Subject: Hand-pushed corrosion mapping carriage

We sell inspection equipment by catalogue to small testing firms and technical labs. Many of them check tanks and pipework for corrosion one point at a time. We want to offer a hand-pushed, wheeled ultrasonic mapping carriage that clings to steel by magnets, about 200 a year. It should cost us no more than 1,500 euros to make, without the array probe.

The probe has 64 elements of 1 x 10 mm in a row, works at 7.5 MHz and has a 10 mm cable. Its maker will case it to your drawing. One pass must map a strip at least 50 mm wide, on steel up to 100 mm thick. On thinner steel our users want to bring the array at least 10 mm closer, without opening anything.

It works outdoors on wet, scaly steel: flat plate, walls, the underside of tanks, and round pipes from 5 inch nominal (141 mm outside) upwards. It must ride over weld caps 2 mm high. It carries 0.4 kg of water and hanging leads besides itself, and must stay parked on a vertical wall when the user lets go. One hand should push it on flat plate with 20 N or less.

It should fit a footprint of 140 x 140 mm, over everything that sticks out, and weigh no more than 1.3 kg with the probe but without leads. Larger scanners will tow it by a link with a 6 mm pin.

Our pump gives up to 2 litres of water a minute at 0.5 bar, through hoses of 3 mm bore. The instrument supplies 5 V and reads travel as two square-wave channels over a 4 mm lead. We need steps of 0.1 mm or finer, and an error within 0.5 mm in any 100 mm. The travel sensor must meet IP65.

Parts that rub on the steel will wear. Users must be able to change them on site without tools.

## Design

**What the steel and the user ask**

1. **Load cases.** I allow 1.2 kg for the carriage with probe, plus 0.4 kg of water and leads: 1.6 × 9.81 = 15.7 N. Overhead, this weight and the force of any seal on the steel both pull the wheels off. On a wall, the parked wheels must hold 15.7 N by friction.

**Getting sound into scaly steel**

2. **A water column, not a plastic block.** The array's echo from the surface repeats, and the repeat must come after the back wall's echo. For 100 mm of steel that takes 100 × 1480/5900 = 25 mm of water, or about 40 mm of plastic at 2330 m/s. A block also wears, and can't be shortened in use. I choose a water path of 15 to 30 mm; 30 mm serves 120 mm of steel.

3. **The probe holder is a piston.** It slides in the chamber on a greased O-ring. An M4 jack screw moves it 0.7 mm a turn, and the thread locks itself. The roof of the water space lies 3 mm above the probe's face, so bubbles leave the face. A 1.2 mm bleed, always open, takes air from the roof. A user may wind the screw hard against the lower stop: 1 N m gives 1/(0.2 × 0.004) = 1,250 N. The yoke that holds the screw is therefore an angle beam in 7075-T6.

4. **Foam on a thin steel ski.** Foam 8 mm thick, squeezed 2.2 mm, surrounds a 70 x 16 mm window. At about 20 kPa on 1,190 mm² it presses with 24 N. A hard lip would leak over scale, and bare foam would tear, so a 0.25 mm spring-steel ski slides in its place. It can rise 2.6 mm further, over a 2 mm weld cap. It clips on, and comes off with its foam.

**Four wheels around a wide chamber**

5. **Wheels before and behind the chamber.** The 64 mm array makes the chamber 86 mm long across the travel, and the frame around it 111 mm wide. Wheels beside the frame would add 2 × 14.6 mm and reach 140 mm before any knob. Axles 90 mm apart, in front and behind, keep the wheels inside the frame's width.

6. **The chamber slides up for pipes.** The carriage travels round the pipe. On a 141 mm pipe the crown stands 70.6 + 16 − √(86.6² − 45²) = 12.6 mm above the wheels' flat-plate level, so the chamber lifts 12.5 mm. Five PTFE strips guide it, and two nylon-tipped screws take up the play. A side knob clamps it: 0.5 N m on M5 gives about 500 N, and the strips alone then hold some 50 N against the foam's 24 N.

7. **Magnets in the wheels.** Magnets under the frame would need more than 2 mm of air to pass a weld cap, and lose most of their pull there. In each wheel a 28 x 12 x 8 mm ring magnet lies between two discs of 430 steel, which lead its flux into the plate. The hub is 303, so that it doesn't short-circuit the flux. I estimate at least 45 N a wheel on 10 mm steel: 180 N against 15.7 + 24 = 40 N overhead. The inner disc is serrated. A nitrile band covers the magnet and stands 0.1 mm proud, so rubber grips as well as steel.

8. **An aluminium frame.** Its walls come to about 1,600 mm² × 38 mm = 61 cm³: 165 g in 6061, or 480 g in stainless steel, which would break the mass limit. A 7 mm eye at the front takes the tow pin.

**Parking and measuring**

9. **A screw brake on each axle.** Both wheels are fixed to their axle, so one pad parks two. On wet paint, two locked wheels would hold a wall load of 15.7 N with only some 17 N. So the rear left wheel's brake has a twin, turned half round, in a small block over the front right wheel. The two guide screws stand 18 mm from the middle, where this block leaves them within reach of their key. A thumb screw presses a brass pad up to 0.8 mm into the rubber, with an estimated 150 N. A shoulder ends the stroke there. The axle's 4 mm waist then sees 150 × 10.8 × 0.74/6.3 = 190 MPa. Annealed 303 yields at some 240, a thin margin on an estimated force, so the axles must be ordered in cold-drawn bar. Without the stop, 1 N m on the screw would give 830 N and bend it.

10. **Travel is taken from the rear axle.** A separate measuring wheel needs an arm, a pivot and a spring, which cost more. Gears would jam on scale. Instead, a standard O-ring on the axle turns a knurled brass wheel pressed 0.5 mm into it, and grit only dents the rubber. A magnet on the encoder shaft faces the sensor chip through a closed 1 mm wall, so no shaft enters the dry room. At 4,096 counts a turn this gives 4096 × (20/19.2)/(π × 31.8), or 42.7 counts/mm.

11. **North faces right in every wheel.** The stray fields then nearly cancel at the sensor. The price is that left and right wheels are glued up differently.

**Making 200 a year**

A casting die at some 15,000 euros would add 75 euros to each carriage in its first year. So nearly everything is cut from bar, plate, tube or sheet.

- Milled: PTFE strips, frame, both blocks, encoder housing, chamber, holder and yoke, with inside corners rounded for the cutter. The sliding chamber parts are hard anodised.
- Turned: axles, hubs, discs, collars, screws, knob and its bush, brake pad, encoder shaft and wheel. The inner discs' teeth are hobbed. Axles and encoder shaft are ground where bearings sit.
- Laser cut: encoder cover, gaskets, gasket plate and ski; only the ski is bent.
- Wheel bands: sawn from tube, glued on, then ground true on their own hubs.
- Brake spring: coiled. Encoder board: etched and soldered.
- Bought: flanged 6 x 13 x 5 bearings, 684 bearings, magnets, O-rings, barbs, pins, screws, the probe, and the lanyard and 2 mm key for the box.

**Putting it together**

1. Press dowels and bearings into the frame.
2. Build the encoder. Thread its lead through the cable collar, plug it in and close the cover.
3. Fit one brake and the encoder to the rear block, and fix it with two screws from below. Fit the other brake to the front block, and fix that with two screws from the front.
4. Hold the drive collar against the encoder wheel, pass the axles through, and press in the drive pins.
5. Glue up the wheels, check their poles, grind the bands and screw the wheels on.
6. Press the guide strips into the chamber and screw the gasket plate under it. Fit probe, barbs, vent and jack screw to the holder, push it in and screw on the yoke.
7. Lower the chamber in, set the two guide screws, then fit stud, bush and knob.
8. Clip on the ski. Connect the hoses, bleed, and calibrate the travel over a measured length.

The probe cable and hoses rise together from the holder, and the encoder lead joins them with slack for the chamber's lift. For service, two screws free the rear block with its encoder. With the knob off and the stud out, the chamber lifts out.

**Check against the brief**

- Strip of 50 mm: met, about 57 mm when 8 of the 64 elements fire together.
- Steel of 100 mm: the echo timing allows 120 mm; the echo's strength is to be tested.
- Array 10 mm closer: met, 15 mm, with a 2 mm key from above.
- Footprint: met, 125.2 x 122 mm with the knob and its stud.
- Mass of 1.3 kg: about 1.16 kg, added up from the pieces' volumes; to be weighed.
- Walls and overhead with 0.4 kg: the pull is ample by estimate. Overhead, air gathers at the steel, away from the bleed, and must leave under the ski. Both to be tested. A carriage that comes off could hit someone below; towed, it would then slide off the pin, which stands square to the steel. So an elastic tool lanyard comes in the box, at most 1 m long, rated for 2 kg and stretching at least 0.2 m. Its loop of coated wire goes through a 5 mm hole in the front block, which leaves the eye to the tow pin. The other end goes to a fixed point no lower than the carriage or, when towed, to the scanner, which must itself be secured. After a fall of 1 m it pulls with about 2 × 15.7 × 1.2/0.2 = 190 N. Prised by that, the front block's two screws see some 600 N each, against about 2,200 at yield.
- Weld caps of 2 mm: the ski clears them, as it rises 2.6 mm; the foam then presses with more than 24 N, so the clamp's hold, and the wheels' hold while they cross, are to be tested.
- 141 mm pipe: missed so far. Wheels and chamber fit, but the seal is doubtful. Beside its window, bending the ski to the pipe takes 193,000 × 84 × 0.25³/12/70.6 = 300 N mm, and the foam gives about 35; the upright clips stiffen the middle. The ski stays nearly flat and leaves some 0.45 mm at the window's long edges. Whether the pump keeps the column full is to be tested. Before release for small pipes, a second ski must be rolled to their curve, to clip on in place of the flat one, and tried on a 141 mm pipe; the radii to stock have to be worked out.
- Parking on a wall: to be tested. With friction of 0.25, and 12 N lost to the foam and about 9 N to tipping, the rear wheels alone would hold (90 − 12 − 9) × 0.25 = 17 N against 15.7 N, a thin margin on wet paint. With the front axle braked too, four locked wheels hold (180 − 24) × 0.25 = 39 N. The second brake and its block add about 52 g and some cost, and stay inside the footprint.
- Push of 20 N: to be tested. The ski takes about 24 × 0.3 = 7 N, and rolling adds to it.
- Tow pin: met, a 7 mm eye.
- Wet, scaly steel: the metals resist water, but loose scale clings to magnetic wheels; grip and travel are to be tested on it.
- Pump and hoses: barbs fit the 3 mm bore, but at 2 l/min their own 2.2 mm bore takes about 1.5 × 0.38 = 0.57 bar, so less arrives. Barbs and ports must be widened, or a smaller flow shown to do; flow to be tested, as above.
- 5 V and two channels: met by the sensor, which takes 15 mA at 5 V and gives channels A and B; the seal suits leads of 3.6 to 4.2 mm.
- Steps of 0.1 mm: met, 0.023 mm. Error of 0.5 mm: to be tested; the magnets leave an estimated 0.2 mm either way, and the friction drive can slip.
- IP65: to be tested.
- Wear parts without tools: the ski and foam unclip by hand; whether the clips keep their spring is to be tested. The wheels roll, and need a key; fixed in pairs, they also rub when steered, so the buyer must be asked whether they too have to come off by hand.
- Cost: not costed; before release, prices for 200 sets have to be added up against the 1,500 euros. Cutting without tooling, the O-ring drive and standard magnets and bearings serve it.

One more weak spot stays open: at 1 N m on the jack the yoke's fork edge reaches an estimated 380 MPa, against some 500 at yield. The 2 mm key in the box therefore has a straight handle 10 mm thick, not an angled arm: 1 N m would take 1/0.005 = 200 N at its rim, more than fingers give. A user's own angled key can give more, so the fork must be thickened or the jack's torque limited. The model still lacks the rolled second ski, and any change to the fork, barbs or ports.

design.py (build123d, millimetres) builds the pieces and their assembly, and ends with product, the parts list, where each made piece names the folder of its shop programs. Its other words: bodies: what moves as one, the first standing still; joins: how the copies of a body hold; joints: a tree, each at 0 in the pose drawn; after: joints that move first; holds_by: the pair that keeps a setting, or hand, or load; stops: copies that meet at the end of a range; couples: gears, screws, belts and cables; rolls: how it runs on the floor; springs: their two ends; cables: drawn only; order: each copy with the way it comes from, and how far; show: about six seconds of the product at work; comes_out: pulls right out; along: threaded on before the wire is fixed; yearly: how many are made in a year; spec: the ratings, loads, sizes and flows of such a product; drives: what moves each axis; tools: tool points with their payload. Part 1 of 3:

FILE: design.py
"""Hand-pushed corrosion mapping carriage: a phased-array probe in a water chamber, on four magnetic wheels.

X runs along the axles, Y along the travel, Z up from the steel plate. The rear block stands at -Y.
"""
import math

from build123d import *


UP = (Align.CENTER, Align.CENTER, Align.MIN)
DOWN = (Align.CENTER, Align.CENTER, Align.MAX)
LEAD_IN = 0.3  # chamfer on mouths, spigots and shaft ends
SEAT_PRESS = 0.01  # interference of the axle bearings' seats, N7; flange and hub hold each bearing in
DISC_GAP = 0.04  # play of the pole discs and the magnet, for retaining compound
GLUE_GAP = 0.02  # play of the encoder's bearings, for retaining compound
ROUNDING = 1.5  # top edges of frame and block
SEAL_ANGLE = 30  # of the lead-ins that an O-ring passes

# Wheel, measured outward from its inner face
WHEEL_D = 32
BAND_PROUD = 0.1  # the magnet pulls the band flat, so that rubber as well as steel bears on the plate
DISC_D = WHEEL_D - 2 * BAND_PROUD
WHEEL_X = 32.5
INNER_DISC_T, MAGNET_T, OUTER_DISC_T = 3.5, 8, 3
DISC_CHAMFER = 0.5
RECESS_D, RECESS_DEPTH = 12.5, 1
TREAD_MODULE, TREAD_TEETH, BACKLASH = 0.3, 104, 0.06
MAGNET_D, MAGNET_BORE, MAGNET_LINE = 28, 12, 0.1  # the glue line keeps the wheel screw's force off the magnet
BAND_STRETCH = 0.4  # of its bore: it centres itself on the magnet, and swells by the stock for truing
HUB_D, HUB_SPIGOT_D, HUB_NOSE_D = MAGNET_BORE, 5.5, 8  # one seat centres the inner disc and the magnet
HUB_FLANGE_D, HUB_FLANGE_T, HUB_SOCKET_D = 14, 1.5, 14.3
HUB_NOSE_L, HUB_BORE_END, HUB_SCREW_HOLE = 0.35, 10.5, 3.2  # 0.3 end play over the axle
HUB_SLOT_W, HUB_SLOT_END = 2.1, 2.4  # takes the drive pin
BAND_W = MAGNET_T + MAGNET_LINE
HUB_SHOULDER = INNER_DISC_T + BAND_W
RECESS_FLOOR = HUB_SHOULDER + OUTER_DISC_T - RECESS_DEPTH
HUB_END = RECESS_FLOOR - 0.1

# Axles, in flanged bearings F686 (6 x 13 x 5)
AXLE_Y, AXLE_Z = 45, WHEEL_D / 2
AXLE_BORE, AXLE_D, WAIST_D, WAIST_L = 6, 5.98, 4, 30
AXLE_END = WHEEL_X + HUB_BORE_END
AXLE_THREAD, AXLE_THREAD_L = 3, 5.5  # at 1 N m the hub bears on the axle's end with 115 MPa
PIN_D, PIN_L, PIN_X = 2, 10, 33.8
FLAT_DEPTH, FLAT_L = 0.4, 4  # under the set screws
BEARING_D, BEARING_W, BEARING_FLANGE_D, BEARING_FLANGE_T = 13, 5, 15, 1

# Frame
FRAME_X, FRAME_Y, FRAME_BOTTOM, RIM = 55.5, 24, 19.5, 57.5
CORNER_X, CORNER_Y, CORNER_R = 45.5, 13, 6
OPENING_LEFT, OPENING_RIGHT, OPENING_Y = -47, 49.5, 18.3
OPENING_CORNER_X, OPENING_CORNER_Y, OPENING_R = 44, 10, 6.5
CORNER_RELIEF_D, CORNER_RELIEFS = 6, [(43, y) for y in (-16, 16)]  # upright grooves in the opening's right-hand corners
LUG_X, LUG_T, LUG_R, LUG_HEEL = 25.5, 5.5, 9.5, 13  # the heel clears a 127 mm pipe
LUG_ROOT_R = 4.5
KNOB_Z = 30
SLOT_W, CHAMBER_LIFT = 8.2, 12.5
EYE_W, EYE_Y, EYE_D = 16, 30.5, 7  # for a scanner's tow link
TONGUE_X, TONGUE_Z, TONGUE_PLAY = 13, 49, 0.1
DOWEL_D, DOWEL_L, DOWEL_X, DOWEL_IN_FRAME = 3, 10, 3.5, 6
DOWEL_PRESS, DOWEL_SLIP = 0.01, 0.05  # m6 pins: fast in the frame, free in the block
DOWEL_Y = -(FRAME_Y + OPENING_Y) / 2
DOWEL_HOLE_L, TONGUE_HOLE_L = 6, 5.5
BLOCK_SCREW, BLOCK_SCREW_L, BLOCK_SCREW_X, BLOCK_SCREW_HOLE, BLOCK_THREAD_L = 3, 35, 9.5, 3.4, 6.3

# Rear block
BLOCK_LEFT, BLOCK_RIGHT, ROOF_RIGHT, BLOCK_FACE, BLOCK_BOTTOM = -49, 19.5, 16, -58.7, 28
BLOCK_RELIEF = 0.2  # off the frame's wall, so that the dowels alone place the block
BLOCK_BACK = -FRAME_Y - BLOCK_RELIEF
BLOCK_CORNER_R, BLOCK_END_R, BLOCK_TIP_R, BLOCK_HEEL_R = 4, 3, 2, 2
ARCH_R, ARCH_END = 18, -31.5
DISH_D, DISH_DEPTH, DISH_Z = 32, 3, 46.5
DISH_R = (DISH_D**2 / 4 + DISH_DEPTH**2) / (2 * DISH_DEPTH)
DISH_CENTRE = (0, BLOCK_FACE + DISH_DEPTH - DISH_R, DISH_Z)
NOTCH_R = 6.5
MOUNT_X, MOUNT_Z, MOUNT_BORE, MOUNT_HOLE, MOUNT_SEAT = (-8, 0), 50.3, 6.2, 3.4, -50
BAY_LEFT, BAY_FRONT, BAY_REAR, BAY_TOP, BAY_R = -24, -48, -30.5, 55, 5.5  # encoder bay
ROLLER_BAY_X, ROLLER_BAY_Y, ROLLER_BAY_TOP, ROLLER_BAY_R = (-29.5, -18), (-51, -28), 46, 3.5

# Brake, measured up from the tip of the screw
BRAKE_X, BRAKE_Y, BRAKE_TIP = -40.3, -42.5, 35.5
BRAKE_THREAD, BRAKE_PITCH = 6, 1
STUB_D, STUB_L, STUB_GROOVE_D, STUB_GROOVE_W = 4, 5.8, 2.8, 1.6
RELEASE_D, RELEASE_T, RELEASE_BORE, RELEASE_PLAY = 8.8, 4, 4.8, 0.05  # the collar that ends the release; its seat passes the block's thread
RELEASE_SEAT_D = RELEASE_BORE - RELEASE_PLAY
RELEASE_PIN_D, RELEASE_PIN_L = 2, 8  # spring pin ISO 8752, through the screw's axis, in double shear
RELEASE_PIN_Z = STUB_L + RELEASE_T / 2
BRAKE_THREAD_Z = STUB_L + RELEASE_T - LEAD_IN  # the collar's mouth seats on the thread's cone, which lines up the pin's holes
BRAKE_SHANK_END, BRAKE_NECK_D, BRAKE_HEAD_Z, BRAKE_HEAD_D, BRAKE_HEAD_T = 31, 9.5, 36.5, 23.5, 4
HEAD_CHAMFER, NOTCHES, NOTCH_D, NOTCH_DEPTH = 0.5, 24, 3, 0.5
PAD_D, PAD_L, PAD_SOCKET_D, PAD_SOCKET_L, PAD_FOOT_D, PAD_FOOT_L, PAD_EDGE_R = 9, 8, 4.1, 5.5, 6.8, 2, 1
PAD_PIN_D, PAD_PIN_L, PAD_PIN_X, PAD_PIN_Z = 1.5, 6, 2.2, 3  # spring pin ISO 8752, through the stub's groove; it bears only the pad's weight
PUNCH_HOLE, PUNCH_HOLE_END = 3, -55.5  # each pin is driven in from the frame's side, and on into its hole's end to free it
PUNCH_HOLES = [(BRAKE_X + PAD_PIN_X, BRAKE_TIP + PAD_PIN_Z), (BRAKE_X, BRAKE_TIP + RELEASE_PIN_Z)]
PAD_BORE, BRAKE_RELEASE, BRAKE_APPLY = 9.2, 1.5, 1.8  # the pad holds from 0.4 deep in the band, and has 0.4 more for wear
PAD_BORE_TOP = BRAKE_TIP + STUB_L + RELEASE_T + BRAKE_RELEASE
SEAT_D, SEAT_BORE, SEAT_T = 10, 6.2, 1
SPRING_D, SPRING_WIRE, SPRING_COILS, SPRING_FREE = 9.2, 0.9, 3.5, 13
SPRING_L = BRAKE_TIP + BRAKE_SHANK_END - RIM - SEAT_T
STOP_D, BRAKE_RUN_OUT = 7.2, 1.6  # the shoulder inside the spring
STOP_Z = RIM + SEAT_T + BRAKE_APPLY - BRAKE_TIP

# Front block: it carries the same brake, turned half round, over the front right wheel
FRONT_BOTTOM, FRONT_FACE, FRONT_ARM_W, FRONT_END, FRONT_FLANGE_T = 34, 50, 14, 22.5, 5
FRONT_SCREW, FRONT_SCREW_L, FRONT_SCREW_X, FRONT_SCREW_Z, FRONT_SCREW_HOLE = 3, 10, 27, (38.5, 52.5), 3.4
TETHER_Y, TETHER_Z, TETHER_D = 35, 51, 5  # hole for the lanyard's loop

# Encoder drive: a rubber tyre on the rear axle's collar turns a knurled wheel; scale and grit only dent the rubber
DRIVE_X = -25.2
TYRE_D, TYRE_CORD, TYRE_GROOVE_W = 20, 2.4, 2.5  # an O-ring 14 x 2.5, drawn as stretched on its seat
TYRE_SEAT_D = TYRE_D - 2 * TYRE_CORD
COLLAR_D, COLLAR_W, COLLAR_HUB_D, COLLAR_L = 20, 4.4, 13, 14.2
COLLAR_LIP_D, COLLAR_LIP_L, COLLAR_STEP_L = 17, 0.8, 0.5  # the step keeps the rim off the encoder wheel, whatever the axle's end play
ROLLER_D, ROLLER_W = 19.2, COLLAR_LIP_L + TYRE_GROOVE_W  # it presses 0.5 into the tyre, with some 5 N
ROLLER_HUB_D, ROLLER_L, SET_SCREW = 12, 8.4, 3
COLLAR_RIM_Z = ROLLER_W + COLLAR_STEP_L
COLLAR_SCREW_Z = COLLAR_RIM_Z + COLLAR_W / 2

# Encoder: X as in the carriage, Y and Z from its shaft
ENCODER_Y, ENCODER_Z = -39.5, 34.3
HOUSING_X, HOUSING_W, HOUSING_BOTTOM = (-12, 17), 17, -11.2
HOUSING_TOP = BAY_TOP - ENCODER_Z
SHAFT_BORE, SHAFT_SHOULDER_D, SHAFT_STUB_D, SHAFT_END = 4, 5.4, 1.94, 2.3
SHAFT_D = SHAFT_BORE - GLUE_GAP
SHAFT_BEARING_D, SHAFT_BEARING_W, SHAFT_BEARING_X = 9, 4, (HOUSING_X[0], -2)  # bearing 684, stainless and sealed
KEEPER_SCREW, KEEPER_Z, KEEPER_THREAD_L = 3, 6.8, 7  # its head laps the bearing's outer ring only
TARGET_D, TARGET_BORE, TARGET_T = 6, 2, 3  # diametral magnet
TARGET_ROOM_D, TARGET_ROOM_END = 7.4, 5.8
CAVITY_W, CAVITY_Z, BOARD_X = 12, (-8.5, 9.3), 8.8
RELIEF_W, RELIEF_Z, RELIEF_DEPTH, RELIEF_R = 9, (-3, 8), 2, 1.7  # room for the chip, behind a 1 mm wall
BOARD_T, BOARD_PLAY, BOARD_SCREW, BOARD_SCREW_Z, BOARD_HOLE, BOARD_THREAD_L = 1, 0.3, 2, -5.6, 2.2, 3.7
COVER_T, COVER_R, COVER_HOLE, GASKET_T, GASKET_SQUEEZE = 1.5, 1, 2.7, 1, 0.15
COVER_SCREW, COVER_THREAD_L = 2.5, 6.5
COVER_SCREWS = [(y, z) for y in (-5.8, 5.8) for z in CAVITY_Z]
MOUNT_SCREW, MOUNT_THREAD_L = 3, 7
GLAND_X, GLAND_HEAD_D, GLAND_HEAD_T, GLAND_FLATS = 12, 10, 2.5, 9
GLAND_THREAD, GLAND_PITCH, GLAND_THREAD_L, GLAND_HOLE_D, GLAND_HOLE_L = 8, 0.75, 7.1, 7.25, 10.4
GLAND_NOSE_D, GLAND_RELIEF_L, GLAND_NOSE_L = 7, 1.2, 1.5
GLAND_TAKE_UP = 0.5  # the head stands off the housing, so that the collar tightens on the rubber alone
INSERT_D, INSERT_BORE, INSERT_L, INSERT_SQUEEZE = 7.2, 3.8, 4, 0.5  # squeezed, it closes to about 3.3 on the lead
GLAND_L = GLAND_TAKE_UP + GLAND_HOLE_L - INSERT_L + INSERT_SQUEEZE
LEAD_D, LEAD_HOLE = 4, 4.2
SLEEVE_D, SLEEVE_L, GLAND_BORE = 5, 9, 4.9
SOCKET_Z, CORE_D = 0.6, 0.6  # Pico-EZmate: the plug is pressed straight on from the cover's side

# Water chamber, measured up from its underside
FOAM_T, FOAM_SQUEEZE = 8, 2.2  # soft closed-cell foam, drawn at its free thickness; at work it presses with about 20 kPa
FOAM_GIVE = 2.6  # the ski rides so much higher over weld caps and scale
WEAR_T, PLATE_T = 0.25, 0.5  # spent water seeps out under the wear plate
PLATE_Z = WEAR_T + FOAM_T - FOAM_SQUEEZE
CHAMBER_Z = PLATE_Z + PLATE_T
CHAMBER_TOP = 45
CHAMBER_L, CHAMBER_W, CHAMBER_H, CHAMBER_R = 86, 36, CHAMBER_TOP - CHAMBER_Z, 4
GIB_L, GIB_W, GIB_T, GIB_EDGE, GIB_PRESS = 36, 4, 2, 0.2, 0.04  # upright PTFE strips
GIB_X, GIB_Z, GIB_END_Y, GIB_END_Z = 35, 26, 6.2, 34.3  # two in the rear wall, two in the left end and one in the right
GIB_END_PLAY = 0.3  # only while the knob is loose: it draws the left strips flat on the wall
GIB_PROUD = OPENING_Y - CHAMBER_W / 2
GIB_DEPTH = GIB_T - GIB_PROUD
GIB_SCREW, GIB_SCREW_PITCH, GIB_SCREW_L, GIB_SCREW_Z, GIB_PLAY = 5, 0.8, 6, 36, 0.03  # in the frame's front wall; set to this play, whatever the sizes add up to
GIB_SCREW_X = 18  # the front block leaves them within reach of their key
GIB_TIP_D, GIB_TIP_OUT, GIB_TIP_IN = 2.4, 1.2, 1.1  # their nylon tips
CHEEK_X = (OPENING_LEFT + GIB_PROUD, OPENING_RIGHT - GIB_END_PLAY - GIB_PROUD)
CHEEK_W, CHEEK_Z, CHEEK_R = 19, 9, 1
POST_T, POST_H, POST_Y = 4.7, 53 - CHAMBER_Z, (3.2, 9.2)  # posts carry the end strips up, so that a push on the knob doesn't cock the slide
BORE_L, BORE_W, BORE_R, CHAMBER_FLOOR, BORE_LEAD_IN = 77, 30, 6, 2, 0.5  # no hole breaks into the bore
WINDOW_L, WINDOW_W, WINDOW_R = 70, 16, 5.5  # for a 64 mm array
FOAM_L, FOAM_W, FOAM_R = 82, 29, 10.5
PLATE_SCREW, PLATE_HOLE, PLATE_THREAD_L = 2.5, 2.7, 6.5
PLATE_SCREWS = [(x, y) for x in (-39.5, 39.5) for y in (-14.5, 14.5)]
HOOK_W, HOOK_L, HOOK_R, HOOK_PLAY = 6, 1.5, 0.5, 0.15  # tabs of the gasket plate, which tow the wear plate
WEAR_L, WEAR_BEND_R, WEAR_CORNER_R, NOSE_ANGLE, NOSE_L = 84, 1, 1, 45, 3.7  # the noses stand 3 high
CLIP_X, CLIP_W, CLIP_L = CHAMBER_L / 2 + 0.2, 12, 8.5  # the wear plate's upright ends
MARK_DEPTH = 0.7  # notches in the clips: on a pipe, the chamber is set so that the gasket plate stands level with them
MARK_Z = PLATE_Z + PLATE_T / 2
FLARE_ANGLE, FLARE_L = 30, 2.7  # leads the clips over the tabs
GUIDE_D, GUIDE_BORE, KNOB_GUIDE_L = 7.95, 5.1, 8.4
CLAMP_THREAD, CLAMP_PITCH, CLAMP_THREAD_L, STUD_L, STUD_DEPTH = 5, 0.8, 6.2, 28, 5

# Side knob, measured outward from the frame
KNOB_D, KNOB_L, BOSS_D, BOSS_L = 22.5, 12.6, 18, 3.6
FLUTES, FLUTE_D, FLUTE_DEPTH, FLUTE_TURN = 6, 7, 2, 25
KNOB_SEAT, KNOB_BORE = 8.8, 8.8

# Probe holder, measured up from its skirt
WATER_PATH, WATER_PATH_LOW = 30, 15  # the instrument reads it off the surface echo
PROBE_STROKE, FACE_Z = WATER_PATH - WATER_PATH_LOW, WATER_PATH
HOLDER_Z, HOLDER_TOP = CHAMBER_Z + CHAMBER_FLOOR + PROBE_STROKE, 47
HOLDER_H, HOLDER_PLAY, SKIRT_T, SKIRT_R = HOLDER_TOP - HOLDER_Z, 0.05, 2.5, 3.2
GALLERY_H = 3  # the roof lies above the probe's face all round, so that bubbles leave the face
SKIRT_H = FACE_Z + GALLERY_H - HOLDER_Z
CORD, GLAND_DEPTH, GROOVE_W = 1.5, 1.2, 2  # the probe's O-ring, squeezed 20%
PROBE_LEAD_IN = 0.65  # its mouth lies 0.35 outside the free ring
HOLDER_GLAND_DEPTH, HOLDER_GROOVE_Z = 1.3, 1.3  # the holder's O-ring slides, greased and squeezed 13%
FEED, BLEED, PORT_THREAD, PORT_THREAD_L = (-8, 11), (18, 11), 5, 6
PORTS = [FEED, BLEED]
PORT_D, BLEED_D = 2.2, 1.2  # the bleed is always open, and takes air and about 0.25 l/min from the roof
VENT, VENT_THREAD, VENT_PITCH, VENT_THREAD_L = (26, -11.2), 4, 0.7, 8.2
VENT_SEAT_D, VENT_SEAT_L, VENT_MOUTH_D, VENT_MOUTH_L = 6.3, 0.8, 4.2, 1.4  # for an O-ring 4 x 1 and the thread's run-out
VENT_HEAD_D, VENT_HEAD_T, VENT_L, VENT_FLAT, VENT_FLAT_END = 7, 4, 7, 1.2, -0.3
KEY_AF, KEY_DEPTH, KEY_PILOT_L = 2, 2, 2.4  # vent screw and jack screw take a 2 mm hexagon key
PROBE_SCREW, PROBE_THREAD_L = 3, 7
EAR_X, EAR_Y, EAR_D, EAR_HOLE = 34.5, 10, 6, 3.2  # the ears clear the chamber's bore by 0.75
PROBE_SCREWS = [(x, y) for x in (-EAR_X, EAR_X) for y in (-EAR_Y, EAR_Y)]

# Jack screw, measured up from its tip, and its yoke, measured up from the chamber's top
JACK, JACK_THREAD, JACK_PITCH, JACK_L, JACK_THREAD_L = (-9, -10.5), 4, 0.7, 20, 21.1  # near the holder's middle, so that it doesn't cock
JACK_HEAD_D, JACK_HEAD_T, JACK_COLLAR_T, JACK_RUN_OUT, JACK_PLAY = 6, 2, 1.5, 1.4, 0.1
JACK_BOSS_W, JACK_BOSS_R = 6.6, 2  # keeps the thread out of the water
YOKE_GAP, YOKE_T, YOKE_H, YOKE_R = 0.2, 8, 11, 1  # an angle beam: it bears the key's whole thrust at the lower stop
FLANGE_Y, FLANGE_END, NOTCH_GAP = -7.6, 22, 0.6  # the flange is notched round the probe's ears and boot and the vent
FOOT_X, FOOT_T, FOOT_STEP_X = 45.4, 6, 39
FORK_SLOT, FORK_ROOM = 4.2, 6.4
RIB_Y = JACK[1] - FORK_ROOM / 2
YOKE_SCREW, YOKE_HOLE, YOKE_THREAD_L = 3, 3.4, 7  # screws of class A4-80
YOKE_SCREWS = [(x, -12.3) for x in (-42, 42)]  # nearly in line with the jack, so that they aren't prised
FORK_Z = HOLDER_TOP - CHAMBER_TOP
FORK_ROOF = FORK_Z + JACK_RUN_OUT + JACK_COLLAR_T + JACK_PLAY
JACK_COLLAR_Z, JACK_HEAD_Z = JACK_L + JACK_RUN_OUT, JACK_L + YOKE_T - FORK_Z

# Probe, measured up from its face
PROBE_L, PROBE_W, PROBE_R, PROBE_PLAY, PROBE_GROOVE_Z = 70, 14, 6, 0.1, GALLERY_H + 2  # the seat pilots the case; its O-ring bends round three cords
PROBE_EAR_Z, PROBE_EAR_T = HOLDER_TOP - FACE_Z, 2
BOOT = [(17, 0), (17, 3), (14, 7), (12.5, 12), (10.6, 35)]  # diameter, height
PROBE_CABLE_D, TUBE_D = 10, 4.5
BARB_HEX, BARB_HEX_H, BARB_THREAD_L, BARB_D, BARB_L = 6.35, 3, 4, 3.4, 6

# Outlines as (x, y, corner radius), anticlockwise
FRAME_OUTLINE = [(x, y, CORNER_R) for x, y in [
    (FRAME_X, -CORNER_Y), (FRAME_X, CORNER_Y), (CORNER_X, FRAME_Y), (-CORNER_X, FRAME_Y),
    (-FRAME_X, CORNER_Y), (-FRAME_X, -CORNER_Y), (-CORNER_X, -FRAME_Y), (CORNER_X, -FRAME_Y)]]
OPENING_OUTLINE = [(x, y, OPENING_R) for x, y in [
    (OPENING_LEFT, -OPENING_Y), (OPENING_CORNER_X, -OPENING_Y), (OPENING_RIGHT, -OPENING_CORNER_Y),
    (OPENING_RIGHT, OPENING_CORNER_Y), (OPENING_CORNER_X, OPENING_Y), (OPENING_LEFT, OPENING_Y)]]
LUG_NOSE = AXLE_Y + LUG_R
LUG_SLOPE = math.asin(LUG_R / math.hypot(AXLE_Y - OPENING_Y, AXLE_Z - LUG_HEEL)) - math.atan2(AXLE_Z - LUG_HEEL, AXLE_Y - OPENING_Y)
LUG_OUTLINE = [(OPENING_Y, LUG_HEEL, 0), (LUG_NOSE, LUG_HEEL - (LUG_NOSE - OPENING_Y) * math.tan(LUG_SLOPE), LUG_R - 0.01),
               (LUG_NOSE, AXLE_Z + LUG_R, LUG_R - 0.01), (OPENING_Y, AXLE_Z + LUG_R, 0)]
NOTCH_END = GLAND_X - NOTCH_R
BLOCK_OUTLINE = [
    (BLOCK_LEFT, BLOCK_BACK, 0), (BLOCK_LEFT, BLOCK_FACE, BLOCK_CORNER_R), (BLOCK_RIGHT, BLOCK_FACE, BLOCK_END_R),
    (BLOCK_RIGHT, BAY_FRONT - 0.5, BLOCK_TIP_R), (NOTCH_END, ENCODER_Y - NOTCH_R + 1.3, NOTCH_R - 0.5),
    (NOTCH_END, ENCODER_Y + NOTCH_R, NOTCH_R - 0.5), (ROOF_RIGHT, ENCODER_Y + NOTCH_R, BLOCK_TIP_R), (ROOF_RIGHT, BLOCK_BACK, 0)]
FRONT_ARM = [-BRAKE_X + side * FRONT_ARM_W / 2 for side in (-1, 1)]
FRONT_OUTLINE = [
    (FRONT_END, FRAME_Y, BLOCK_TIP_R), (FRONT_ARM[1], FRAME_Y, BLOCK_TIP_R), (FRONT_ARM[1], FRONT_FACE, BLOCK_END_R),
    (FRONT_ARM[0], FRONT_FACE, BLOCK_END_R), (FRONT_ARM[0], FRAME_Y + FRONT_FLANGE_T, BLOCK_END_R), (FRONT_END, FRAME_Y + FRONT_FLANGE_T, BLOCK_TIP_R)]
CHAMBER_OUTLINE = [(side * x, side * y, r) for side, end in ((1, CHEEK_X[1]), (-1, -CHEEK_X[0])) for x, y, r in [
    (CHAMBER_L / 2, -CHAMBER_W / 2, CHAMBER_R), (end, -CHEEK_W / 2, CHEEK_R), (end, CHEEK_W / 2, CHEEK_R), (CHAMBER_L / 2, CHAMBER_W / 2, CHAMBER_R)]]
POSTS = [(CHEEK_X[0], CHEEK_X[0] + POST_T, -POST_Y[1], POST_Y[1]), (CHEEK_X[1] - POST_T, CHEEK_X[1], -POST_Y[1], -POST_Y[0])]
EYE_OUTLINE = [(EYE_W / 2, FRAME_Y, 0), (EYE_W / 2, EYE_Y + EYE_W / 2, EYE_W / 2 - 0.01), (-EYE_W / 2, EYE_Y + EYE_W / 2, EYE_W / 2 - 0.01), (-EYE_W / 2, FRAME_Y, 0)]
SKIRT_X, SKIRT_Y = BORE_L / 2 - HOLDER_PLAY - SKIRT_T, BORE_W / 2 - HOLDER_PLAY - SKIRT_T
SKIRT_OUTLINE = [
    (JACK[0] - JACK_BOSS_W / 2, -SKIRT_Y, SKIRT_R), (JACK[0] - JACK_BOSS_W / 2, -PROBE_W / 2 - PROBE_PLAY, JACK_BOSS_R),
    (JACK[0] + JACK_BOSS_W / 2, -PROBE_W / 2 - PROBE_PLAY, JACK_BOSS_R), (JACK[0] + JACK_BOSS_W / 2, -SKIRT_Y, SKIRT_R),
    (SKIRT_X, -SKIRT_Y, SKIRT_R), (SKIRT_X, SKIRT_Y, SKIRT_R), (-SKIRT_X, SKIRT_Y, SKIRT_R), (-SKIRT_X, -SKIRT_Y, SKIRT_R)]
YOKE_X, YOKE_Y, FOOT_Y = BORE_L / 2 + YOKE_GAP, -BORE_W / 2 - YOKE_GAP, -POST_Y[1] - YOKE_GAP
EAR_ROOM, BOOT_ROOM = EAR_D / 2 + NOTCH_GAP, BOOT[0][0] / 2 + NOTCH_GAP
EAR_NOTCH_Y, VENT_NOTCH_Y = -EAR_Y - EAR_ROOM, VENT[1] - VENT_HEAD_D / 2 - YOKE_GAP
YOKE_OUTLINE = [
    (-FOOT_X, FOOT_Y, YOKE_R), (-FOOT_X, YOKE_SCREWS[0][1], CHAMBER_R), (-CHAMBER_L / 2, -CHAMBER_W / 2, CHAMBER_R),
    (CHAMBER_L / 2, -CHAMBER_W / 2, CHAMBER_R), (FOOT_X, YOKE_SCREWS[0][1], CHAMBER_R), (FOOT_X, FOOT_Y, YOKE_R),
    (EAR_X + EAR_ROOM, FOOT_Y, 0), (EAR_X + EAR_ROOM, VENT_NOTCH_Y, EAR_ROOM), (FLANGE_END, VENT_NOTCH_Y, EAR_ROOM), (FLANGE_END, -BOOT_ROOM, YOKE_R),
    (-BOOT_ROOM / 3, -BOOT_ROOM, BOOT_ROOM / 2), (JACK[0] + FORK_ROOM / 2, FLANGE_Y, YOKE_R),
    (EAR_ROOM - EAR_X, FLANGE_Y, YOKE_R), (EAR_ROOM - EAR_X, EAR_NOTCH_Y, EAR_ROOM - 0.01),
    (-EAR_X - EAR_ROOM, EAR_NOTCH_Y, EAR_ROOM - 0.01), (-EAR_X - EAR_ROOM, FOOT_Y, 0)]
PLATE_OUTLINE = [(side * x, side * y, r) for side in (1, -1) for x, y, r in [
    (CHAMBER_L / 2, -CHAMBER_W / 2, CHAMBER_R), (CHAMBER_L / 2, -HOOK_W / 2, 0), (CHAMBER_L / 2 + HOOK_L, -HOOK_W / 2, HOOK_R),
    (CHAMBER_L / 2 + HOOK_L, HOOK_W / 2, HOOK_R), (CHAMBER_L / 2, HOOK_W / 2, 0), (CHAMBER_L / 2, CHAMBER_W / 2, CHAMBER_R)]]

# Floors of the guide strips' pockets, with Z outward and X upright
GIB_SEATS = [*[Plane((x, GIB_DEPTH - CHAMBER_W / 2, GIB_Z - CHAMBER_Z), (0, 0, 1), (0, -1, 0)) for x in (-GIB_X, GIB_X)],
             *[Plane((CHEEK_X[0] + GIB_DEPTH, y, GIB_END_Z - CHAMBER_Z), (0, 0, 1), (-1, 0, 0)) for y in (-GIB_END_Y, GIB_END_Y)],
             Plane((CHEEK_X[1] - GIB_DEPTH, -GIB_END_Y, GIB_END_Z - CHAMBER_Z), (0, 0, 1), (1, 0, 0))]


def rectangle(x0, x1, y0, y1, r=0):
    return [(x0, y0, r), (x1, y0, r), (x1, y1, r), (x0, y1, r)]


def outline(corners):
    """A face from (x, y, corner radius) points."""
    with BuildSketch(mode=Mode.PRIVATE) as sketch:
        Polygon(*[c[:2] for c in corners], align=None)
        for x, y, r in corners:
            if r:
                fillet(sketch.vertices().sort_by_distance((x, y, 0))[0], r)
    return sketch.sketch


def circles(part, d, z):
    """The round edges of diameter d at height z."""
    return [e for e in part.edges().filter_by(GeomType.CIRCLE)
            if abs(2 * e.radius - d) < 1e-3 and abs(e.arc_center.Z - z) < 1e-3]


def bore(at, along, d, depth, lead_in=LEAD_IN):
    """Cuts a flat-ended hole with a chamfered mouth from the part being built."""
    mouth = Plane(at, z_dir=along)
    add(Solid.make_cylinder(d / 2, depth, mouth), mode=Mode.SUBTRACT)
    if lead_in:
        add(Solid.make_cone(d / 2 + lead_in, d / 2, lead_in, mouth), mode=Mode.SUBTRACT)


def seal_mouth(face, width):
    """Chamfers the opening in a face, as the lead-in of an O-ring."""
    chamfer(face.inner_wires()[0].edges(), width, width / math.tan(math.radians(SEAL_ANGLE)), reference=face)


def gear_face(module, teeth, outside):
    """Involute spur teeth, pressure angle 20 degrees."""
    pitch, alpha = module * teeth / 2, math.radians(20)
    base, tip, root = pitch * math.cos(alpha), outside / 2, pitch - 1.25 * module
    involute = lambda a: math.tan(a) - a
    half = lambda r: (math.pi * module / 2 - BACKLASH) / (2 * pitch) + involute(alpha) - involute(math.acos(min(base / r, 1)))
    at = lambda r, a: (r * math.cos(a), r * math.sin(a))
    with BuildSketch(mode=Mode.PRIVATE) as sketch:
        with BuildLine():
            for k in range(teeth):
                a, b = 2 * math.pi * k / teeth, 2 * math.pi * (k + 1) / teeth
                ThreePointArc(*[at(r, a - half(r)) for r in (root, pitch, tip)])
                ThreePointArc(at(tip, a - half(tip)), at(tip, a), at(tip, a + half(tip)))
                ThreePointArc(*[at(r, a + half(r)) for r in (tip, pitch, root)])
                ThreePointArc(at(root, a + half(root)), at(root, (a + b) / 2), at(root, b - half(root)))
        make_face()
    return sketch.sketch


# ---- Frame and rear block

def make_frame():
    with BuildPart() as frame:
        with BuildSketch(Plane.XY.offset(FRAME_BOTTOM)):
            add(outline(FRAME_OUTLINE))
        extrude(amount=RIM - FRAME_BOTTOM)
        fillet(frame.edges().group_by(Axis.Z)[-1], ROUNDING)
        with BuildSketch(Plane.XY.offset(FRAME_BOTTOM)):
            add(outline(OPENING_OUTLINE))
        extrude(amount=RIM - FRAME_BOTTOM, mode=Mode.SUBTRACT)
        chamfer(frame.faces().sort_by(Axis.Z)[-1].inner_wires()[0].edges(), LEAD_IN)
        with Locations(*CORNER_RELIEFS):
            Hole(CORNER_RELIEF_D / 2)
        for x in (LUG_X, -LUG_X - LUG_T):  # four axle lugs
            with BuildSketch(Plane.YZ.offset(x)):
                add(outline(LUG_OUTLINE))
                mirror(about=Plane.YZ)
            extrude(amount=LUG_T)
        with BuildSketch(Plane.XY.offset(FRAME_BOTTOM)):  # tow eye
            add(outline(EYE_OUTLINE))
            with Locations((0, EYE_Y)):
                Circle(EYE_D / 2, mode=Mode.SUBTRACT)
        extrude(amount=AXLE_Z + LUG_R - FRAME_BOTTOM)
        fillet([e for e in frame.edges().filter_by(Axis.Z) if abs(abs(e.center().Y) - FRAME_Y) < 1e-3 and e.center().Z < AXLE_Z + LUG_R], LUG_ROOT_R)
        for side in (-1, 1):
            for y in (-AXLE_Y, AXLE_Y):
                bore((side * (LUG_X + LUG_T), y, AXLE_Z), (-side, 0, 0), BEARING_D - SEAT_PRESS, LUG_T)
        with BuildSketch(Plane.YZ):  # slot of the knob; its ends stop the chamber
            with Locations((0, KNOB_Z + CHAMBER_LIFT / 2)):
                SlotOverall(CHAMBER_LIFT + GUIDE_D, SLOT_W, rotation=90)
        extrude(amount=-FRAME_X, mode=Mode.SUBTRACT)
        for x in (-GIB_SCREW_X, GIB_SCREW_X):
            bore((x, FRAME_Y, GIB_SCREW_Z), (0, -1, 0), GIB_SCREW, FRAME_Y - OPENING_Y, 0)
        for z in FRONT_SCREW_Z:
            bore((FRONT_SCREW_X, FRAME_Y, z), (0, -1, 0), FRONT_SCREW, FRAME_Y - OPENING_Y, 0)
        with Locations((0, DOWEL_Y, TONGUE_Z)):  # seat of the block's tongue
            Box(2 * (TONGUE_X + TONGUE_PLAY), FRAME_Y, RIM, align=UP, mode=Mode.SUBTRACT)
        for x in (-DOWEL_X, DOWEL_X):
            bore((x, DOWEL_Y, TONGUE_Z), (0, 0, -1), DOWEL_D - DOWEL_PRESS, DOWEL_HOLE_L + 1)
        for x in (-BLOCK_SCREW_X, BLOCK_SCREW_X):  # with these two screws out, block and encoder lift off as one
            bore((x, DOWEL_Y, TONGUE_Z), (0, 0, -1), BLOCK_SCREW_HOLE, TONGUE_Z - FRAME_BOTTOM, 0)
    return frame.part


def dish_mouth(x):
    """Where a screw hole meets the thumb rest, with Z into the metal."""
    radius = Vector(x, math.sqrt(DISH_R**2 - x**2 - (MOUNT_Z - DISH_Z) ** 2), MOUNT_Z - DISH_Z)
    return Plane(Vector(DISH_CENTRE) + radius, z_dir=radius).offset(-MOUNT_BORE**2 / 8 / DISH_R)


def make_rear_block():
    with BuildPart() as block:
        with BuildSketch(Plane.XY.offset(BLOCK_BOTTOM)):
            add(outline(BLOCK_OUTLINE))
        extrude(amount=RIM - BLOCK_BOTTOM)
        with Locations(DISH_CENTRE):  # thumb rest
            Sphere(DISH_R, rotation=(0, 0, -90), mode=Mode.SUBTRACT)
        fillet([e for e in block.edges().group_by(Axis.Z)[-1] if e.center().Y < BLOCK_BACK - 1], ROUNDING)
        with BuildSketch(Plane.XY.offset(BLOCK_BOTTOM)):  # rounded heel, where the block stands proud of the frame's corner
            with Locations((BLOCK_LEFT, BLOCK_BACK)):
                Rectangle(2 * BLOCK_HEEL_R, 2 * BLOCK_HEEL_R)
            with Locations((BLOCK_LEFT + BLOCK_HEEL_R, BLOCK_BACK - BLOCK_HEEL_R)):
                Circle(BLOCK_HEEL_R, mode=Mode.SUBTRACT)
        extrude(amount=RIM - BLOCK_BOTTOM, mode=Mode.SUBTRACT)
        with BuildSketch(Plane.XY.offset(TONGUE_Z)):  # the tongue lies flush in the frame's rim
            add(outline(rectangle(-TONGUE_X, TONGUE_X, BLOCK_BACK, -OPENING_Y)))
        extrude(amount=RIM - TONGUE_Z)
        with BuildSketch(Plane.XY.offset(BLOCK_BOTTOM)):
            add(outline(rectangle(BAY_LEFT, BLOCK_RIGHT + 2 * BAY_R, BAY_FRONT, BAY_REAR, BAY_R)))
        extrude(amount=BAY_TOP - BLOCK_BOTTOM, mode=Mode.SUBTRACT)
        with BuildSketch(Plane.XY.offset(BLOCK_BOTTOM)):
            add(outline(rectangle(*ROLLER_BAY_X, *ROLLER_BAY_Y, ROLLER_BAY_R)))
        extrude(amount=ROLLER_BAY_TOP - BLOCK_BOTTOM, mode=Mode.SUBTRACT)
        bore((BLOCK_LEFT, -AXLE_Y, AXLE_Z), (1, 0, 0), 2 * ARCH_R, ARCH_END - BLOCK_LEFT, 0)  # wheel arch
        bore((BRAKE_X, BRAKE_Y, BLOCK_BOTTOM), (0, 0, 1), PAD_BORE, PAD_BORE_TOP - BLOCK_BOTTOM, 0)
        bore((BRAKE_X, BRAKE_Y, RIM), (0, 0, -1), BRAKE_THREAD, RIM - PAD_BORE_TOP, 0)
        bore((BRAKE_X, BRAKE_Y, RIM), (0, 0, -1), SEAT_BORE, BRAKE_RUN_OUT, 0)
        for x, z in PUNCH_HOLES:
            bore((x, BLOCK_BACK, z), (0, -1, 0), PUNCH_HOLE, BLOCK_BACK - PUNCH_HOLE_END, 0)
        for x in MOUNT_X:
            bore((x, BLOCK_FACE, MOUNT_Z), (0, 1, 0), MOUNT_BORE, MOUNT_SEAT - BLOCK_FACE, 0)
            add(Solid.make_cone(MOUNT_BORE / 2 + 2 * LEAD_IN, 0, MOUNT_BORE / 2 + 2 * LEAD_IN, dish_mouth(x).offset(-LEAD_IN)), mode=Mode.SUBTRACT)
            bore((x, MOUNT_SEAT, MOUNT_Z), (0, 1, 0), MOUNT_HOLE, BAY_FRONT - MOUNT_SEAT, 0)
        for x in (-BLOCK_SCREW_X, BLOCK_SCREW_X):
            bore((x, DOWEL_Y, TONGUE_Z), (0, 0, 1), BLOCK_SCREW, BLOCK_THREAD_L, 0)
        for x in (-DOWEL_X, DOWEL_X):
            bore((x, DOWEL_Y, TONGUE_Z), (0, 0, 1), DOWEL_D + DOWEL_SLIP, TONGUE_HOLE_L)
    return block.part


def make_front_block():
    """It carries the front axle's brake, whose pins are driven in from the frame's side, and on out of the front to free them."""
    with BuildPart() as block:
        with BuildSketch(Plane.XY.offset(FRONT_BOTTOM)):
            add(outline(FRONT_OUTLINE))
        extrude(amount=RIM - FRONT_BOTTOM)
        fillet(block.edges().group_by(Axis.Z)[-1], ROUNDING)
        bore((-BRAKE_X, -BRAKE_Y, FRONT_BOTTOM), (0, 0, 1), PAD_BORE, PAD_BORE_TOP - FRONT_BOTTOM, 0)
        bore((-BRAKE_X, -BRAKE_Y, RIM), (0, 0, -1), BRAKE_THREAD, RIM - PAD_BORE_TOP, 0)
        bore((-BRAKE_X, -BRAKE_Y, RIM), (0, 0, -1), SEAT_BORE, BRAKE_RUN_OUT, 0)
        for x, z in PUNCH_HOLES:
            bore((-x, FRAME_Y, z), (0, 1, 0), PUNCH_HOLE, FRONT_FACE - FRAME_Y, 0)
        for z in FRONT_SCREW_Z:
            bore((FRONT_SCREW_X, FRAME_Y, z), (0, 1, 0), FRONT_SCREW_HOLE, FRONT_FLANGE_T, 0)
        for x, way in zip(FRONT_ARM, (1, -1)):
            bore((x, TETHER_Y, TETHER_Z), (way, 0, 0), TETHER_D, FRONT_ARM_W)
    return block.part


# ---- Running gear

def make_axle():
    with BuildPart() as axle:
        Cylinder(AXLE_D / 2, 2 * AXLE_END)
        chamfer(axle.edges().filter_by(GeomType.CIRCLE), LEAD_IN)
        with BuildSketch(Plane.XZ):  # waist, with 45 degree shoulders
            step = (AXLE_D - WAIST_D) / 2
            Polygon((WAIST_D / 2, -WAIST_L / 2 + step), (AXLE_D / 2, -WAIST_L / 2), (AXLE_D, 0),
                    (AXLE_D / 2, WAIST_L / 2), (WAIST_D / 2, WAIST_L / 2 - step), align=None)
        revolve(axis=Axis.Z, mode=Mode.SUBTRACT)
        for side in (-1, 1):
            bore((0, 0, side * AXLE_END), (0, 0, -side), AXLE_THREAD, AXLE_THREAD_L, 0)
            bore((-AXLE_D, 0, side * PIN_X), (1, 0, 0), PIN_D, 2 * AXLE_D, 0)
        with Locations((-AXLE_D + FLAT_DEPTH, 0, DRIVE_X + COLLAR_SCREW_Z)):
            Box(AXLE_D, AXLE_D, FLAT_L, mode=Mode.SUBTRACT)
    return axle.part


def make_wheel_hub():
    """Non-magnetic, so that the flux goes through the plate."""
    with BuildPart() as hub:
        Cylinder(HUB_NOSE_D / 2, HUB_NOSE_L, align=DOWN)
        Cylinder(HUB_FLANGE_D / 2, HUB_FLANGE_T, align=UP)
        Cylinder((HUB_D - DISC_GAP) / 2, HUB_SHOULDER, align=UP)
        Cylinder((HUB_SPIGOT_D - DISC_GAP) / 2, HUB_END, align=UP)
        chamfer(circles(hub, HUB_D - DISC_GAP, HUB_SHOULDER) + circles(hub, HUB_SPIGOT_D - DISC_GAP, HUB_END), LEAD_IN)
        bore((0, 0, -HUB_NOSE_L), (0, 0, 1), AXLE_BORE, HUB_NOSE_L + HUB_BORE_END)
        Hole(HUB_SCREW_HOLE / 2)
        with Locations((0, 0, HUB_SLOT_END)):
            Box(2 * HUB_FLANGE_D, HUB_SLOT_W, HUB_END, align=DOWN, mode=Mode.SUBTRACT)
    return hub.part


def make_inner_pole_disc():
    """Its straight serration grips wet steel. It is cut, not pressed, so that the encoder's rolling diameter stays true."""
    with BuildPart() as disc:
        extrude(gear_face(TREAD_MODULE, TREAD_TEETH, DISC_D), amount=INNER_DISC_T)
        bore((0, 0, 0), (0, 0, 1), HUB_SOCKET_D, HUB_FLANGE_T, 0)
        bore((0, 0, HUB_FLANGE_T), (0, 0, 1), HUB_D, INNER_DISC_T)
    return disc.part


def make_outer_pole_disc():
    with BuildPart() as disc:
        Cylinder(DISC_D / 2, OUTER_DISC_T, align=UP)
        chamfer(circles(disc, DISC_D, OUTER_DISC_T), DISC_CHAMFER)
        chamfer(circles(disc, DISC_D, 0), LEAD_IN)
        bore((0, 0, OUTER_DISC_T), (0, 0, -1), RECESS_D, RECESS_DEPTH, 0)
        bore((0, 0, 0), (0, 0, 1), HUB_SPIGOT_D, OUTER_DISC_T)
    return disc.part


def make_ring(outside, inside, length, edge=0.0):
    with BuildPart() as ring:
        Cylinder(outside / 2, length, align=UP)
        Hole(inside / 2)
        if edge:
            chamfer(ring.edges().filter_by(GeomType.CIRCLE), edge)
    return ring.part


def make_wheel_band():
    """Cut from tube, stretched onto the magnet over wet glue, and ground true on its own hub."""
    return make_ring(WHEEL_D, MAGNET_D - BAND_STRETCH, BAND_W)


def make_axle_bearing_outer():
    with BuildPart() as ring:
        Cylinder(BEARING_D / 2, BEARING_W, align=UP)
        chamfer(circles(ring, BEARING_D, 0), LEAD_IN)
        with Locations((0, 0, BEARING_W)):
            Cylinder(BEARING_FLANGE_D / 2, BEARING_FLANGE_T, align=DOWN)
        Hole(4.2)
    return ring.part


def make_drive_collar():
    with BuildPart() as collar:
        Cylinder(COLLAR_LIP_D / 2, COLLAR_RIM_Z, align=UP)
        with BuildSketch(Plane.XY.offset(COLLAR_LIP_L)):  # groove of the tyre
            Circle(COLLAR_D / 2)
            Circle(TYRE_SEAT_D / 2, mode=Mode.SUBTRACT)
        extrude(amount=TYRE_GROOVE_W, mode=Mode.SUBTRACT)
        with Locations((0, 0, COLLAR_RIM_Z)):
            Cylinder(COLLAR_D / 2, COLLAR_W, align=UP)
            Cylinder(COLLAR_HUB_D / 2, COLLAR_L - COLLAR_RIM_Z, align=UP)
        chamfer(circles(collar, COLLAR_LIP_D, 0) + circles(collar, COLLAR_D, COLLAR_RIM_Z)
                + circles(collar, COLLAR_D, COLLAR_RIM_Z + COLLAR_W) + circles(collar, COLLAR_HUB_D, COLLAR_L), LEAD_IN)
        bore((0, 0, 0), (0, 0, 1), AXLE_BORE, COLLAR_L)
        bore((0, 0, COLLAR_L), (0, 0, -1), AXLE_BORE, COLLAR_L)
        bore((0, 0, COLLAR_SCREW_Z), (-1, 0, 0), SET_SCREW, COLLAR_D, 0)
    return collar.part


# ---- Encoder

def make_encoder_wheel():
    """Its rim has a fine straight knurl, which grips the wet tyre."""
    with BuildPart() as wheel:
        Cylinder(ROLLER_D / 2, ROLLER_W, align=UP)
        Cylinder(ROLLER_HUB_D / 2, ROLLER_L, align=UP)
        chamfer(circles(wheel, ROLLER_HUB_D, ROLLER_L), LEAD_IN)
        bore((0, 0, ROLLER_L), (0, 0, -1), SHAFT_BORE, ROLLER_L)
        bore((0, 0, COLLAR_SCREW_Z), (-1, 0, 0), SET_SCREW, ROLLER_HUB_D, 0)
    return wheel.part


def make_encoder_shaft():
    """Z is the carriage's X."""
    with BuildPart() as shaft:
        with Locations((0, 0, DRIVE_X)):
            Cylinder(SHAFT_D / 2, SHAFT_END - DRIVE_X, align=UP)
        chamfer(shaft.edges().filter_by(GeomType.CIRCLE), LEAD_IN)
        with Locations((0, 0, SHAFT_BEARING_X[1])):
            Cylinder(SHAFT_SHOULDER_D / 2, SHAFT_BEARING_X[1] - SHAFT_BEARING_X[0] - SHAFT_BEARING_W, align=DOWN)
        with Locations((0, 0, SHAFT_END)):
            Cylinder(SHAFT_STUB_D / 2, TARGET_T, align=UP)
        chamfer(circles(shaft, SHAFT_STUB_D, SHAFT_END + TARGET_T), LEAD_IN)
        with Locations((-SHAFT_D + FLAT_DEPTH, 0, DRIVE_X + COLLAR_SCREW_Z)):
            Box(SHAFT_D, SHAFT_D, FLAT_L, mode=Mode.SUBTRACT)
    return shaft.part


def make_encoder_housing():
    left, right = HOUSING_X
    with BuildPart() as housing:
        with BuildSketch(Plane.YZ.offset(left)):
            add(outline(rectangle(-HOUSING_W / 2, HOUSING_W / 2, HOUSING_BOTTOM, HOUSING_TOP, COVER_R)))
        extrude(amount=right - left)
        bore((left, 0, 0), (1, 0, 0), SHAFT_BEARING_D + GLUE_GAP, SHAFT_BEARING_X[1] + SHAFT_BEARING_W - left)
        bore((left, 0, 0), (1, 0, 0), TARGET_ROOM_D, TARGET_ROOM_END - left, 0)
        bore((left, 0, KEEPER_Z), (1, 0, 0), KEEPER_SCREW, KEEPER_THREAD_L, 0)
        with BuildSketch(Plane.YZ.offset(BOARD_X)):  # the dry room of the board
            with Locations((0, sum(CAVITY_Z) / 2)):
                SlotOverall(CAVITY_Z[1] - CAVITY_Z[0], CAVITY_W, rotation=90)
        extrude(amount=right - BOARD_X, mode=Mode.SUBTRACT)
        with BuildSketch(Plane.YZ.offset(BOARD_X)):
            add(outline(rectangle(-RELIEF_W / 2, RELIEF_W / 2, *RELIEF_Z, RELIEF_R)))
        extrude(amount=-RELIEF_DEPTH, mode=Mode.SUBTRACT)
        bore((BOARD_X, 0, BOARD_SCREW_Z), (-1, 0, 0), BOARD_SCREW, BOARD_THREAD_L, 0)
        for y, z in COVER_SCREWS:
            bore((right, y, z), (-1, 0, 0), COVER_SCREW, COVER_THREAD_L, 0)
        for x in MOUNT_X:
            bore((x, -HOUSING_W / 2, MOUNT_Z - ENCODER_Z), (0, 1, 0), MOUNT_SCREW, MOUNT_THREAD_L, 0)
        for d, depth in ((GLAND_THREAD, GLAND_THREAD_L), (GLAND_HOLE_D, GLAND_HOLE_L), (LEAD_HOLE, HOUSING_TOP - CAVITY_Z[1] + 1)):
            bore((GLAND_X, 0, HOUSING_TOP), (0, 0, -1), d, depth, 0)
    return housing.part


def cover_face():
    with BuildSketch(mode=Mode.PRIVATE) as sketch:
        add(outline(rectangle(-HOUSING_W / 2, HOUSING_W / 2, HOUSING_BOTTOM, HOUSING_TOP, COVER_R)))
        with Locations(*COVER_SCREWS):
            Circle(COVER_HOLE / 2, mode=Mode.SUBTRACT)
    return sketch.sketch


def make_encoder_cover():
    """Ferritic steel: it shields the sensor from the right-hand wheel's magnet."""
    with BuildPart() as cover:
        extrude(cover_face(), amount=COVER_T)
    return cover.part


def make_encoder_gasket():
    with BuildPart() as gasket:
        with BuildSketch():
            add(cover_face())
            with Locations((0, sum(CAVITY_Z) / 2)):
                SlotOverall(CAVITY_Z[1] - CAVITY_Z[0], CAVITY_W, rotation=90, mode=Mode.SUBTRACT)
        extrude(amount=GASKET_T)
    return gasket.part


def make_encoder_board():
    """The sensor stands at the origin; X is the carriage's Z."""
    with BuildPart() as board:
        with BuildSketch():
            with Locations((sum(CAVITY_Z) / 2, 0)):
                SlotOverall(CAVITY_Z[1] - CAVITY_Z[0] - 2 * BOARD_PLAY, CAVITY_W - 2 * BOARD_PLAY)
            with Locations((BOARD_SCREW_Z, 0)):
                Circle(BOARD_HOLE / 2, mode=Mode.SUBTRACT)
        extrude(amount=BOARD_T)
    return board.part


def make_cable_collar():
    """A gland nut: its nose squeezes a rubber insert, which seals and grips the lead; a sleeve in its bore keeps the lead from chafing."""
    with BuildPart() as collar:
        Cylinder(GLAND_HEAD_D / 2, GLAND_HEAD_T, align=UP)
        chamfer(circles(collar, GLAND_HEAD_D, GLAND_HEAD_T), LEAD_IN)
        Box(GLAND_FLATS, GLAND_HEAD_D + 1, GLAND_HEAD_T, align=UP, mode=Mode.INTERSECT)  # spanner flats
        Cylinder(GLAND_NOSE_D / 2, GLAND_L, align=DOWN)
        with Locations((0, 0, -GLAND_RELIEF_L)):
            Cylinder(GLAND_THREAD / 2, GLAND_L - GLAND_RELIEF_L - GLAND_NOSE_L, align=DOWN)
        chamfer(circles(collar, GLAND_THREAD, GLAND_NOSE_L - GLAND_L), (GLAND_THREAD - GLAND_NOSE_D) / 2 - 0.01)
        bore((0, 0, GLAND_HEAD_T), (0, 0, -1), GLAND_BORE, GLAND_HEAD_T + GLAND_L - GLAND_NOSE_L)
        Hole(LEAD_HOLE / 2)
    return collar.part

# ---- Brake and side knob

def make_brake_screw():
    """Its shoulder lands on the washer, so that a hand can't bend the axle."""
    with BuildPart() as screw:
        Cylinder(STUB_D / 2, STUB_L, align=UP)
        with BuildSketch(Plane.XY.offset(PAD_PIN_Z)):  # groove of the pad's pin
            Circle(STUB_D)
            Circle(STUB_GROOVE_D / 2, mode=Mode.SUBTRACT)
        extrude(amount=STUB_GROOVE_W / 2, both=True, mode=Mode.SUBTRACT)
        with Locations((0, 0, STOP_Z)):
            Cylinder(STOP_D / 2, BRAKE_SHANK_END - STOP_Z, align=UP)
        with Locations((0, 0, STUB_L)):
            Cylinder(RELEASE_SEAT_D / 2, RELEASE_T, align=UP)
        with Locations((0, 0, BRAKE_THREAD_Z)):
            Cylinder(BRAKE_THREAD / 2, BRAKE_SHANK_END - BRAKE_THREAD_Z, align=UP)
        with Locations((0, 0, BRAKE_SHANK_END)):
            Cylinder(BRAKE_NECK_D / 2, BRAKE_HEAD_Z - BRAKE_SHANK_END, align=UP)
        with Locations((0, 0, BRAKE_HEAD_Z)):
            Cylinder(BRAKE_HEAD_D / 2, BRAKE_HEAD_T, align=UP)
        chamfer(circles(screw, BRAKE_HEAD_D, BRAKE_HEAD_Z) + circles(screw, BRAKE_HEAD_D, BRAKE_HEAD_Z + BRAKE_HEAD_T), HEAD_CHAMFER)
        chamfer(circles(screw, STUB_D, 0), 1.5 * LEAD_IN)
        chamfer(circles(screw, RELEASE_SEAT_D, STUB_L), (RELEASE_SEAT_D - STUB_D) / 2 - 0.01)
        chamfer(circles(screw, BRAKE_THREAD, BRAKE_THREAD_Z), (BRAKE_THREAD - RELEASE_SEAT_D) / 2 - 0.01)
        bore((0, STUB_D, RELEASE_PIN_Z), (0, -1, 0), RELEASE_PIN_D, 2 * STUB_D, 0)
        with BuildSketch(Plane.XY.offset(BRAKE_HEAD_Z)):
            with PolarLocations((BRAKE_HEAD_D + NOTCH_D) / 2 - NOTCH_DEPTH, NOTCHES):
                Circle(NOTCH_D / 2)
        extrude(amount=BRAKE_HEAD_T, mode=Mode.SUBTRACT)
    return screw.part


def make_brake_collar():
    """Its flat top meets the roof of the pad's bore: it ends the release, and keeps the screw in the block."""
    with BuildPart() as collar:
        Cylinder(RELEASE_D / 2, RELEASE_T, align=UP)
        Hole(RELEASE_BORE / 2)
        chamfer(collar.edges().filter_by(GeomType.CIRCLE), LEAD_IN)
        bore((0, RELEASE_D, RELEASE_T / 2), (0, -1, 0), RELEASE_PIN_D, 2 * RELEASE_D, 0)
    return collar.part


def make_brake_pad():
    """It swivels on the screw's tip, so that it stands still on the band."""
    with BuildPart() as pad:
        Cylinder(PAD_D / 2, PAD_L - PAD_FOOT_L, align=DOWN)
        chamfer(pad.edges().filter_by(GeomType.CIRCLE), LEAD_IN)
        Cylinder(PAD_FOOT_D / 2, PAD_L, align=DOWN)
        fillet(circles(pad, PAD_FOOT_D, -PAD_L), PAD_EDGE_R)
        bore((0, 0, 0), (0, 0, -1), PAD_SOCKET_D, PAD_SOCKET_L)
        bore((PAD_PIN_X, PAD_D, PAD_PIN_Z - PAD_SOCKET_L), (0, -1, 0), PAD_PIN_D, 2 * PAD_D, 0)
    return pad.part


def make_brake_spring():
    return make_ring(SPRING_D, SPRING_D - 2 * SPRING_WIRE, SPRING_L)


def make_side_knob():
    with BuildPart() as knob:
        with Locations((0, 0, BOSS_L)):
            Cylinder(KNOB_D / 2, KNOB_L - BOSS_L, align=UP)
        chamfer(knob.edges().filter_by(GeomType.CIRCLE), HEAD_CHAMFER)
        with BuildSketch(Plane.XY.offset(BOSS_L)):
            with PolarLocations((KNOB_D + FLUTE_D) / 2 - FLUTE_DEPTH, FLUTES):
                Circle(FLUTE_D / 2)
        extrude(amount=KNOB_L - BOSS_L, mode=Mode.SUBTRACT)
        Cylinder(BOSS_D / 2, BOSS_L, align=UP)
        chamfer(circles(knob, BOSS_D, 0), LEAD_IN)
        bore((0, 0, KNOB_L), (0, 0, -1), KNOB_BORE, KNOB_L - KNOB_SEAT)
        Hole(CLAMP_THREAD / 2)
    return knob.part


# ---- Water chamber and probe

def make_water_chamber():
    with BuildPart() as chamber:
        with BuildSketch():
            RectangleRounded(CHAMBER_L, CHAMBER_W, CHAMBER_R)
        extrude(amount=CHAMBER_H)
        with BuildSketch(Plane.XY.offset(CHEEK_Z)):
            add(outline(CHAMBER_OUTLINE))
        extrude(amount=CHAMBER_H - CHEEK_Z)
        with BuildSketch(Plane.XY.offset(CHAMBER_FLOOR)):
            RectangleRounded(BORE_L, BORE_W, BORE_R)
        extrude(amount=CHAMBER_H, mode=Mode.SUBTRACT)
        seal_mouth(chamber.faces().sort_by(Axis.Z)[-1], BORE_LEAD_IN)
        with BuildSketch(Plane.XY.offset(CHAMBER_H)):
            for post in POSTS:
                add(outline(rectangle(*post)))
        extrude(amount=POST_H - CHAMBER_H)
        with BuildSketch():
            RectangleRounded(WINDOW_L, WINDOW_W, WINDOW_R)
        extrude(amount=CHAMBER_FLOOR, mode=Mode.SUBTRACT)
        with BuildSketch(*GIB_SEATS):
            SlotOverall(GIB_L, GIB_W)
        extrude(amount=GIB_DEPTH, mode=Mode.SUBTRACT)
        bore((CHEEK_X[0], 0, KNOB_Z - CHAMBER_Z), (1, 0, 0), CLAMP_THREAD, CLAMP_THREAD_L, 0)
        for x, y in PLATE_SCREWS:
            bore((x, y, 0), (0, 0, 1), PLATE_SCREW, PLATE_THREAD_L, 0)
        for x, y in YOKE_SCREWS:
            bore((x, y, CHAMBER_H), (0, 0, -1), YOKE_SCREW, YOKE_THREAD_L, 0)
    return chamber.part


def make_knob_guide():
    """A bush on the knob's stud, which meets the ends of the frame's slot."""
    with BuildPart() as guide:
        Cylinder(GUIDE_D / 2, KNOB_GUIDE_L, align=UP)
        chamfer(guide.edges().filter_by(GeomType.CIRCLE), LEAD_IN)
        bore((0, 0, KNOB_GUIDE_L), (0, 0, -1), GUIDE_BORE, KNOB_GUIDE_L)
    return guide.part
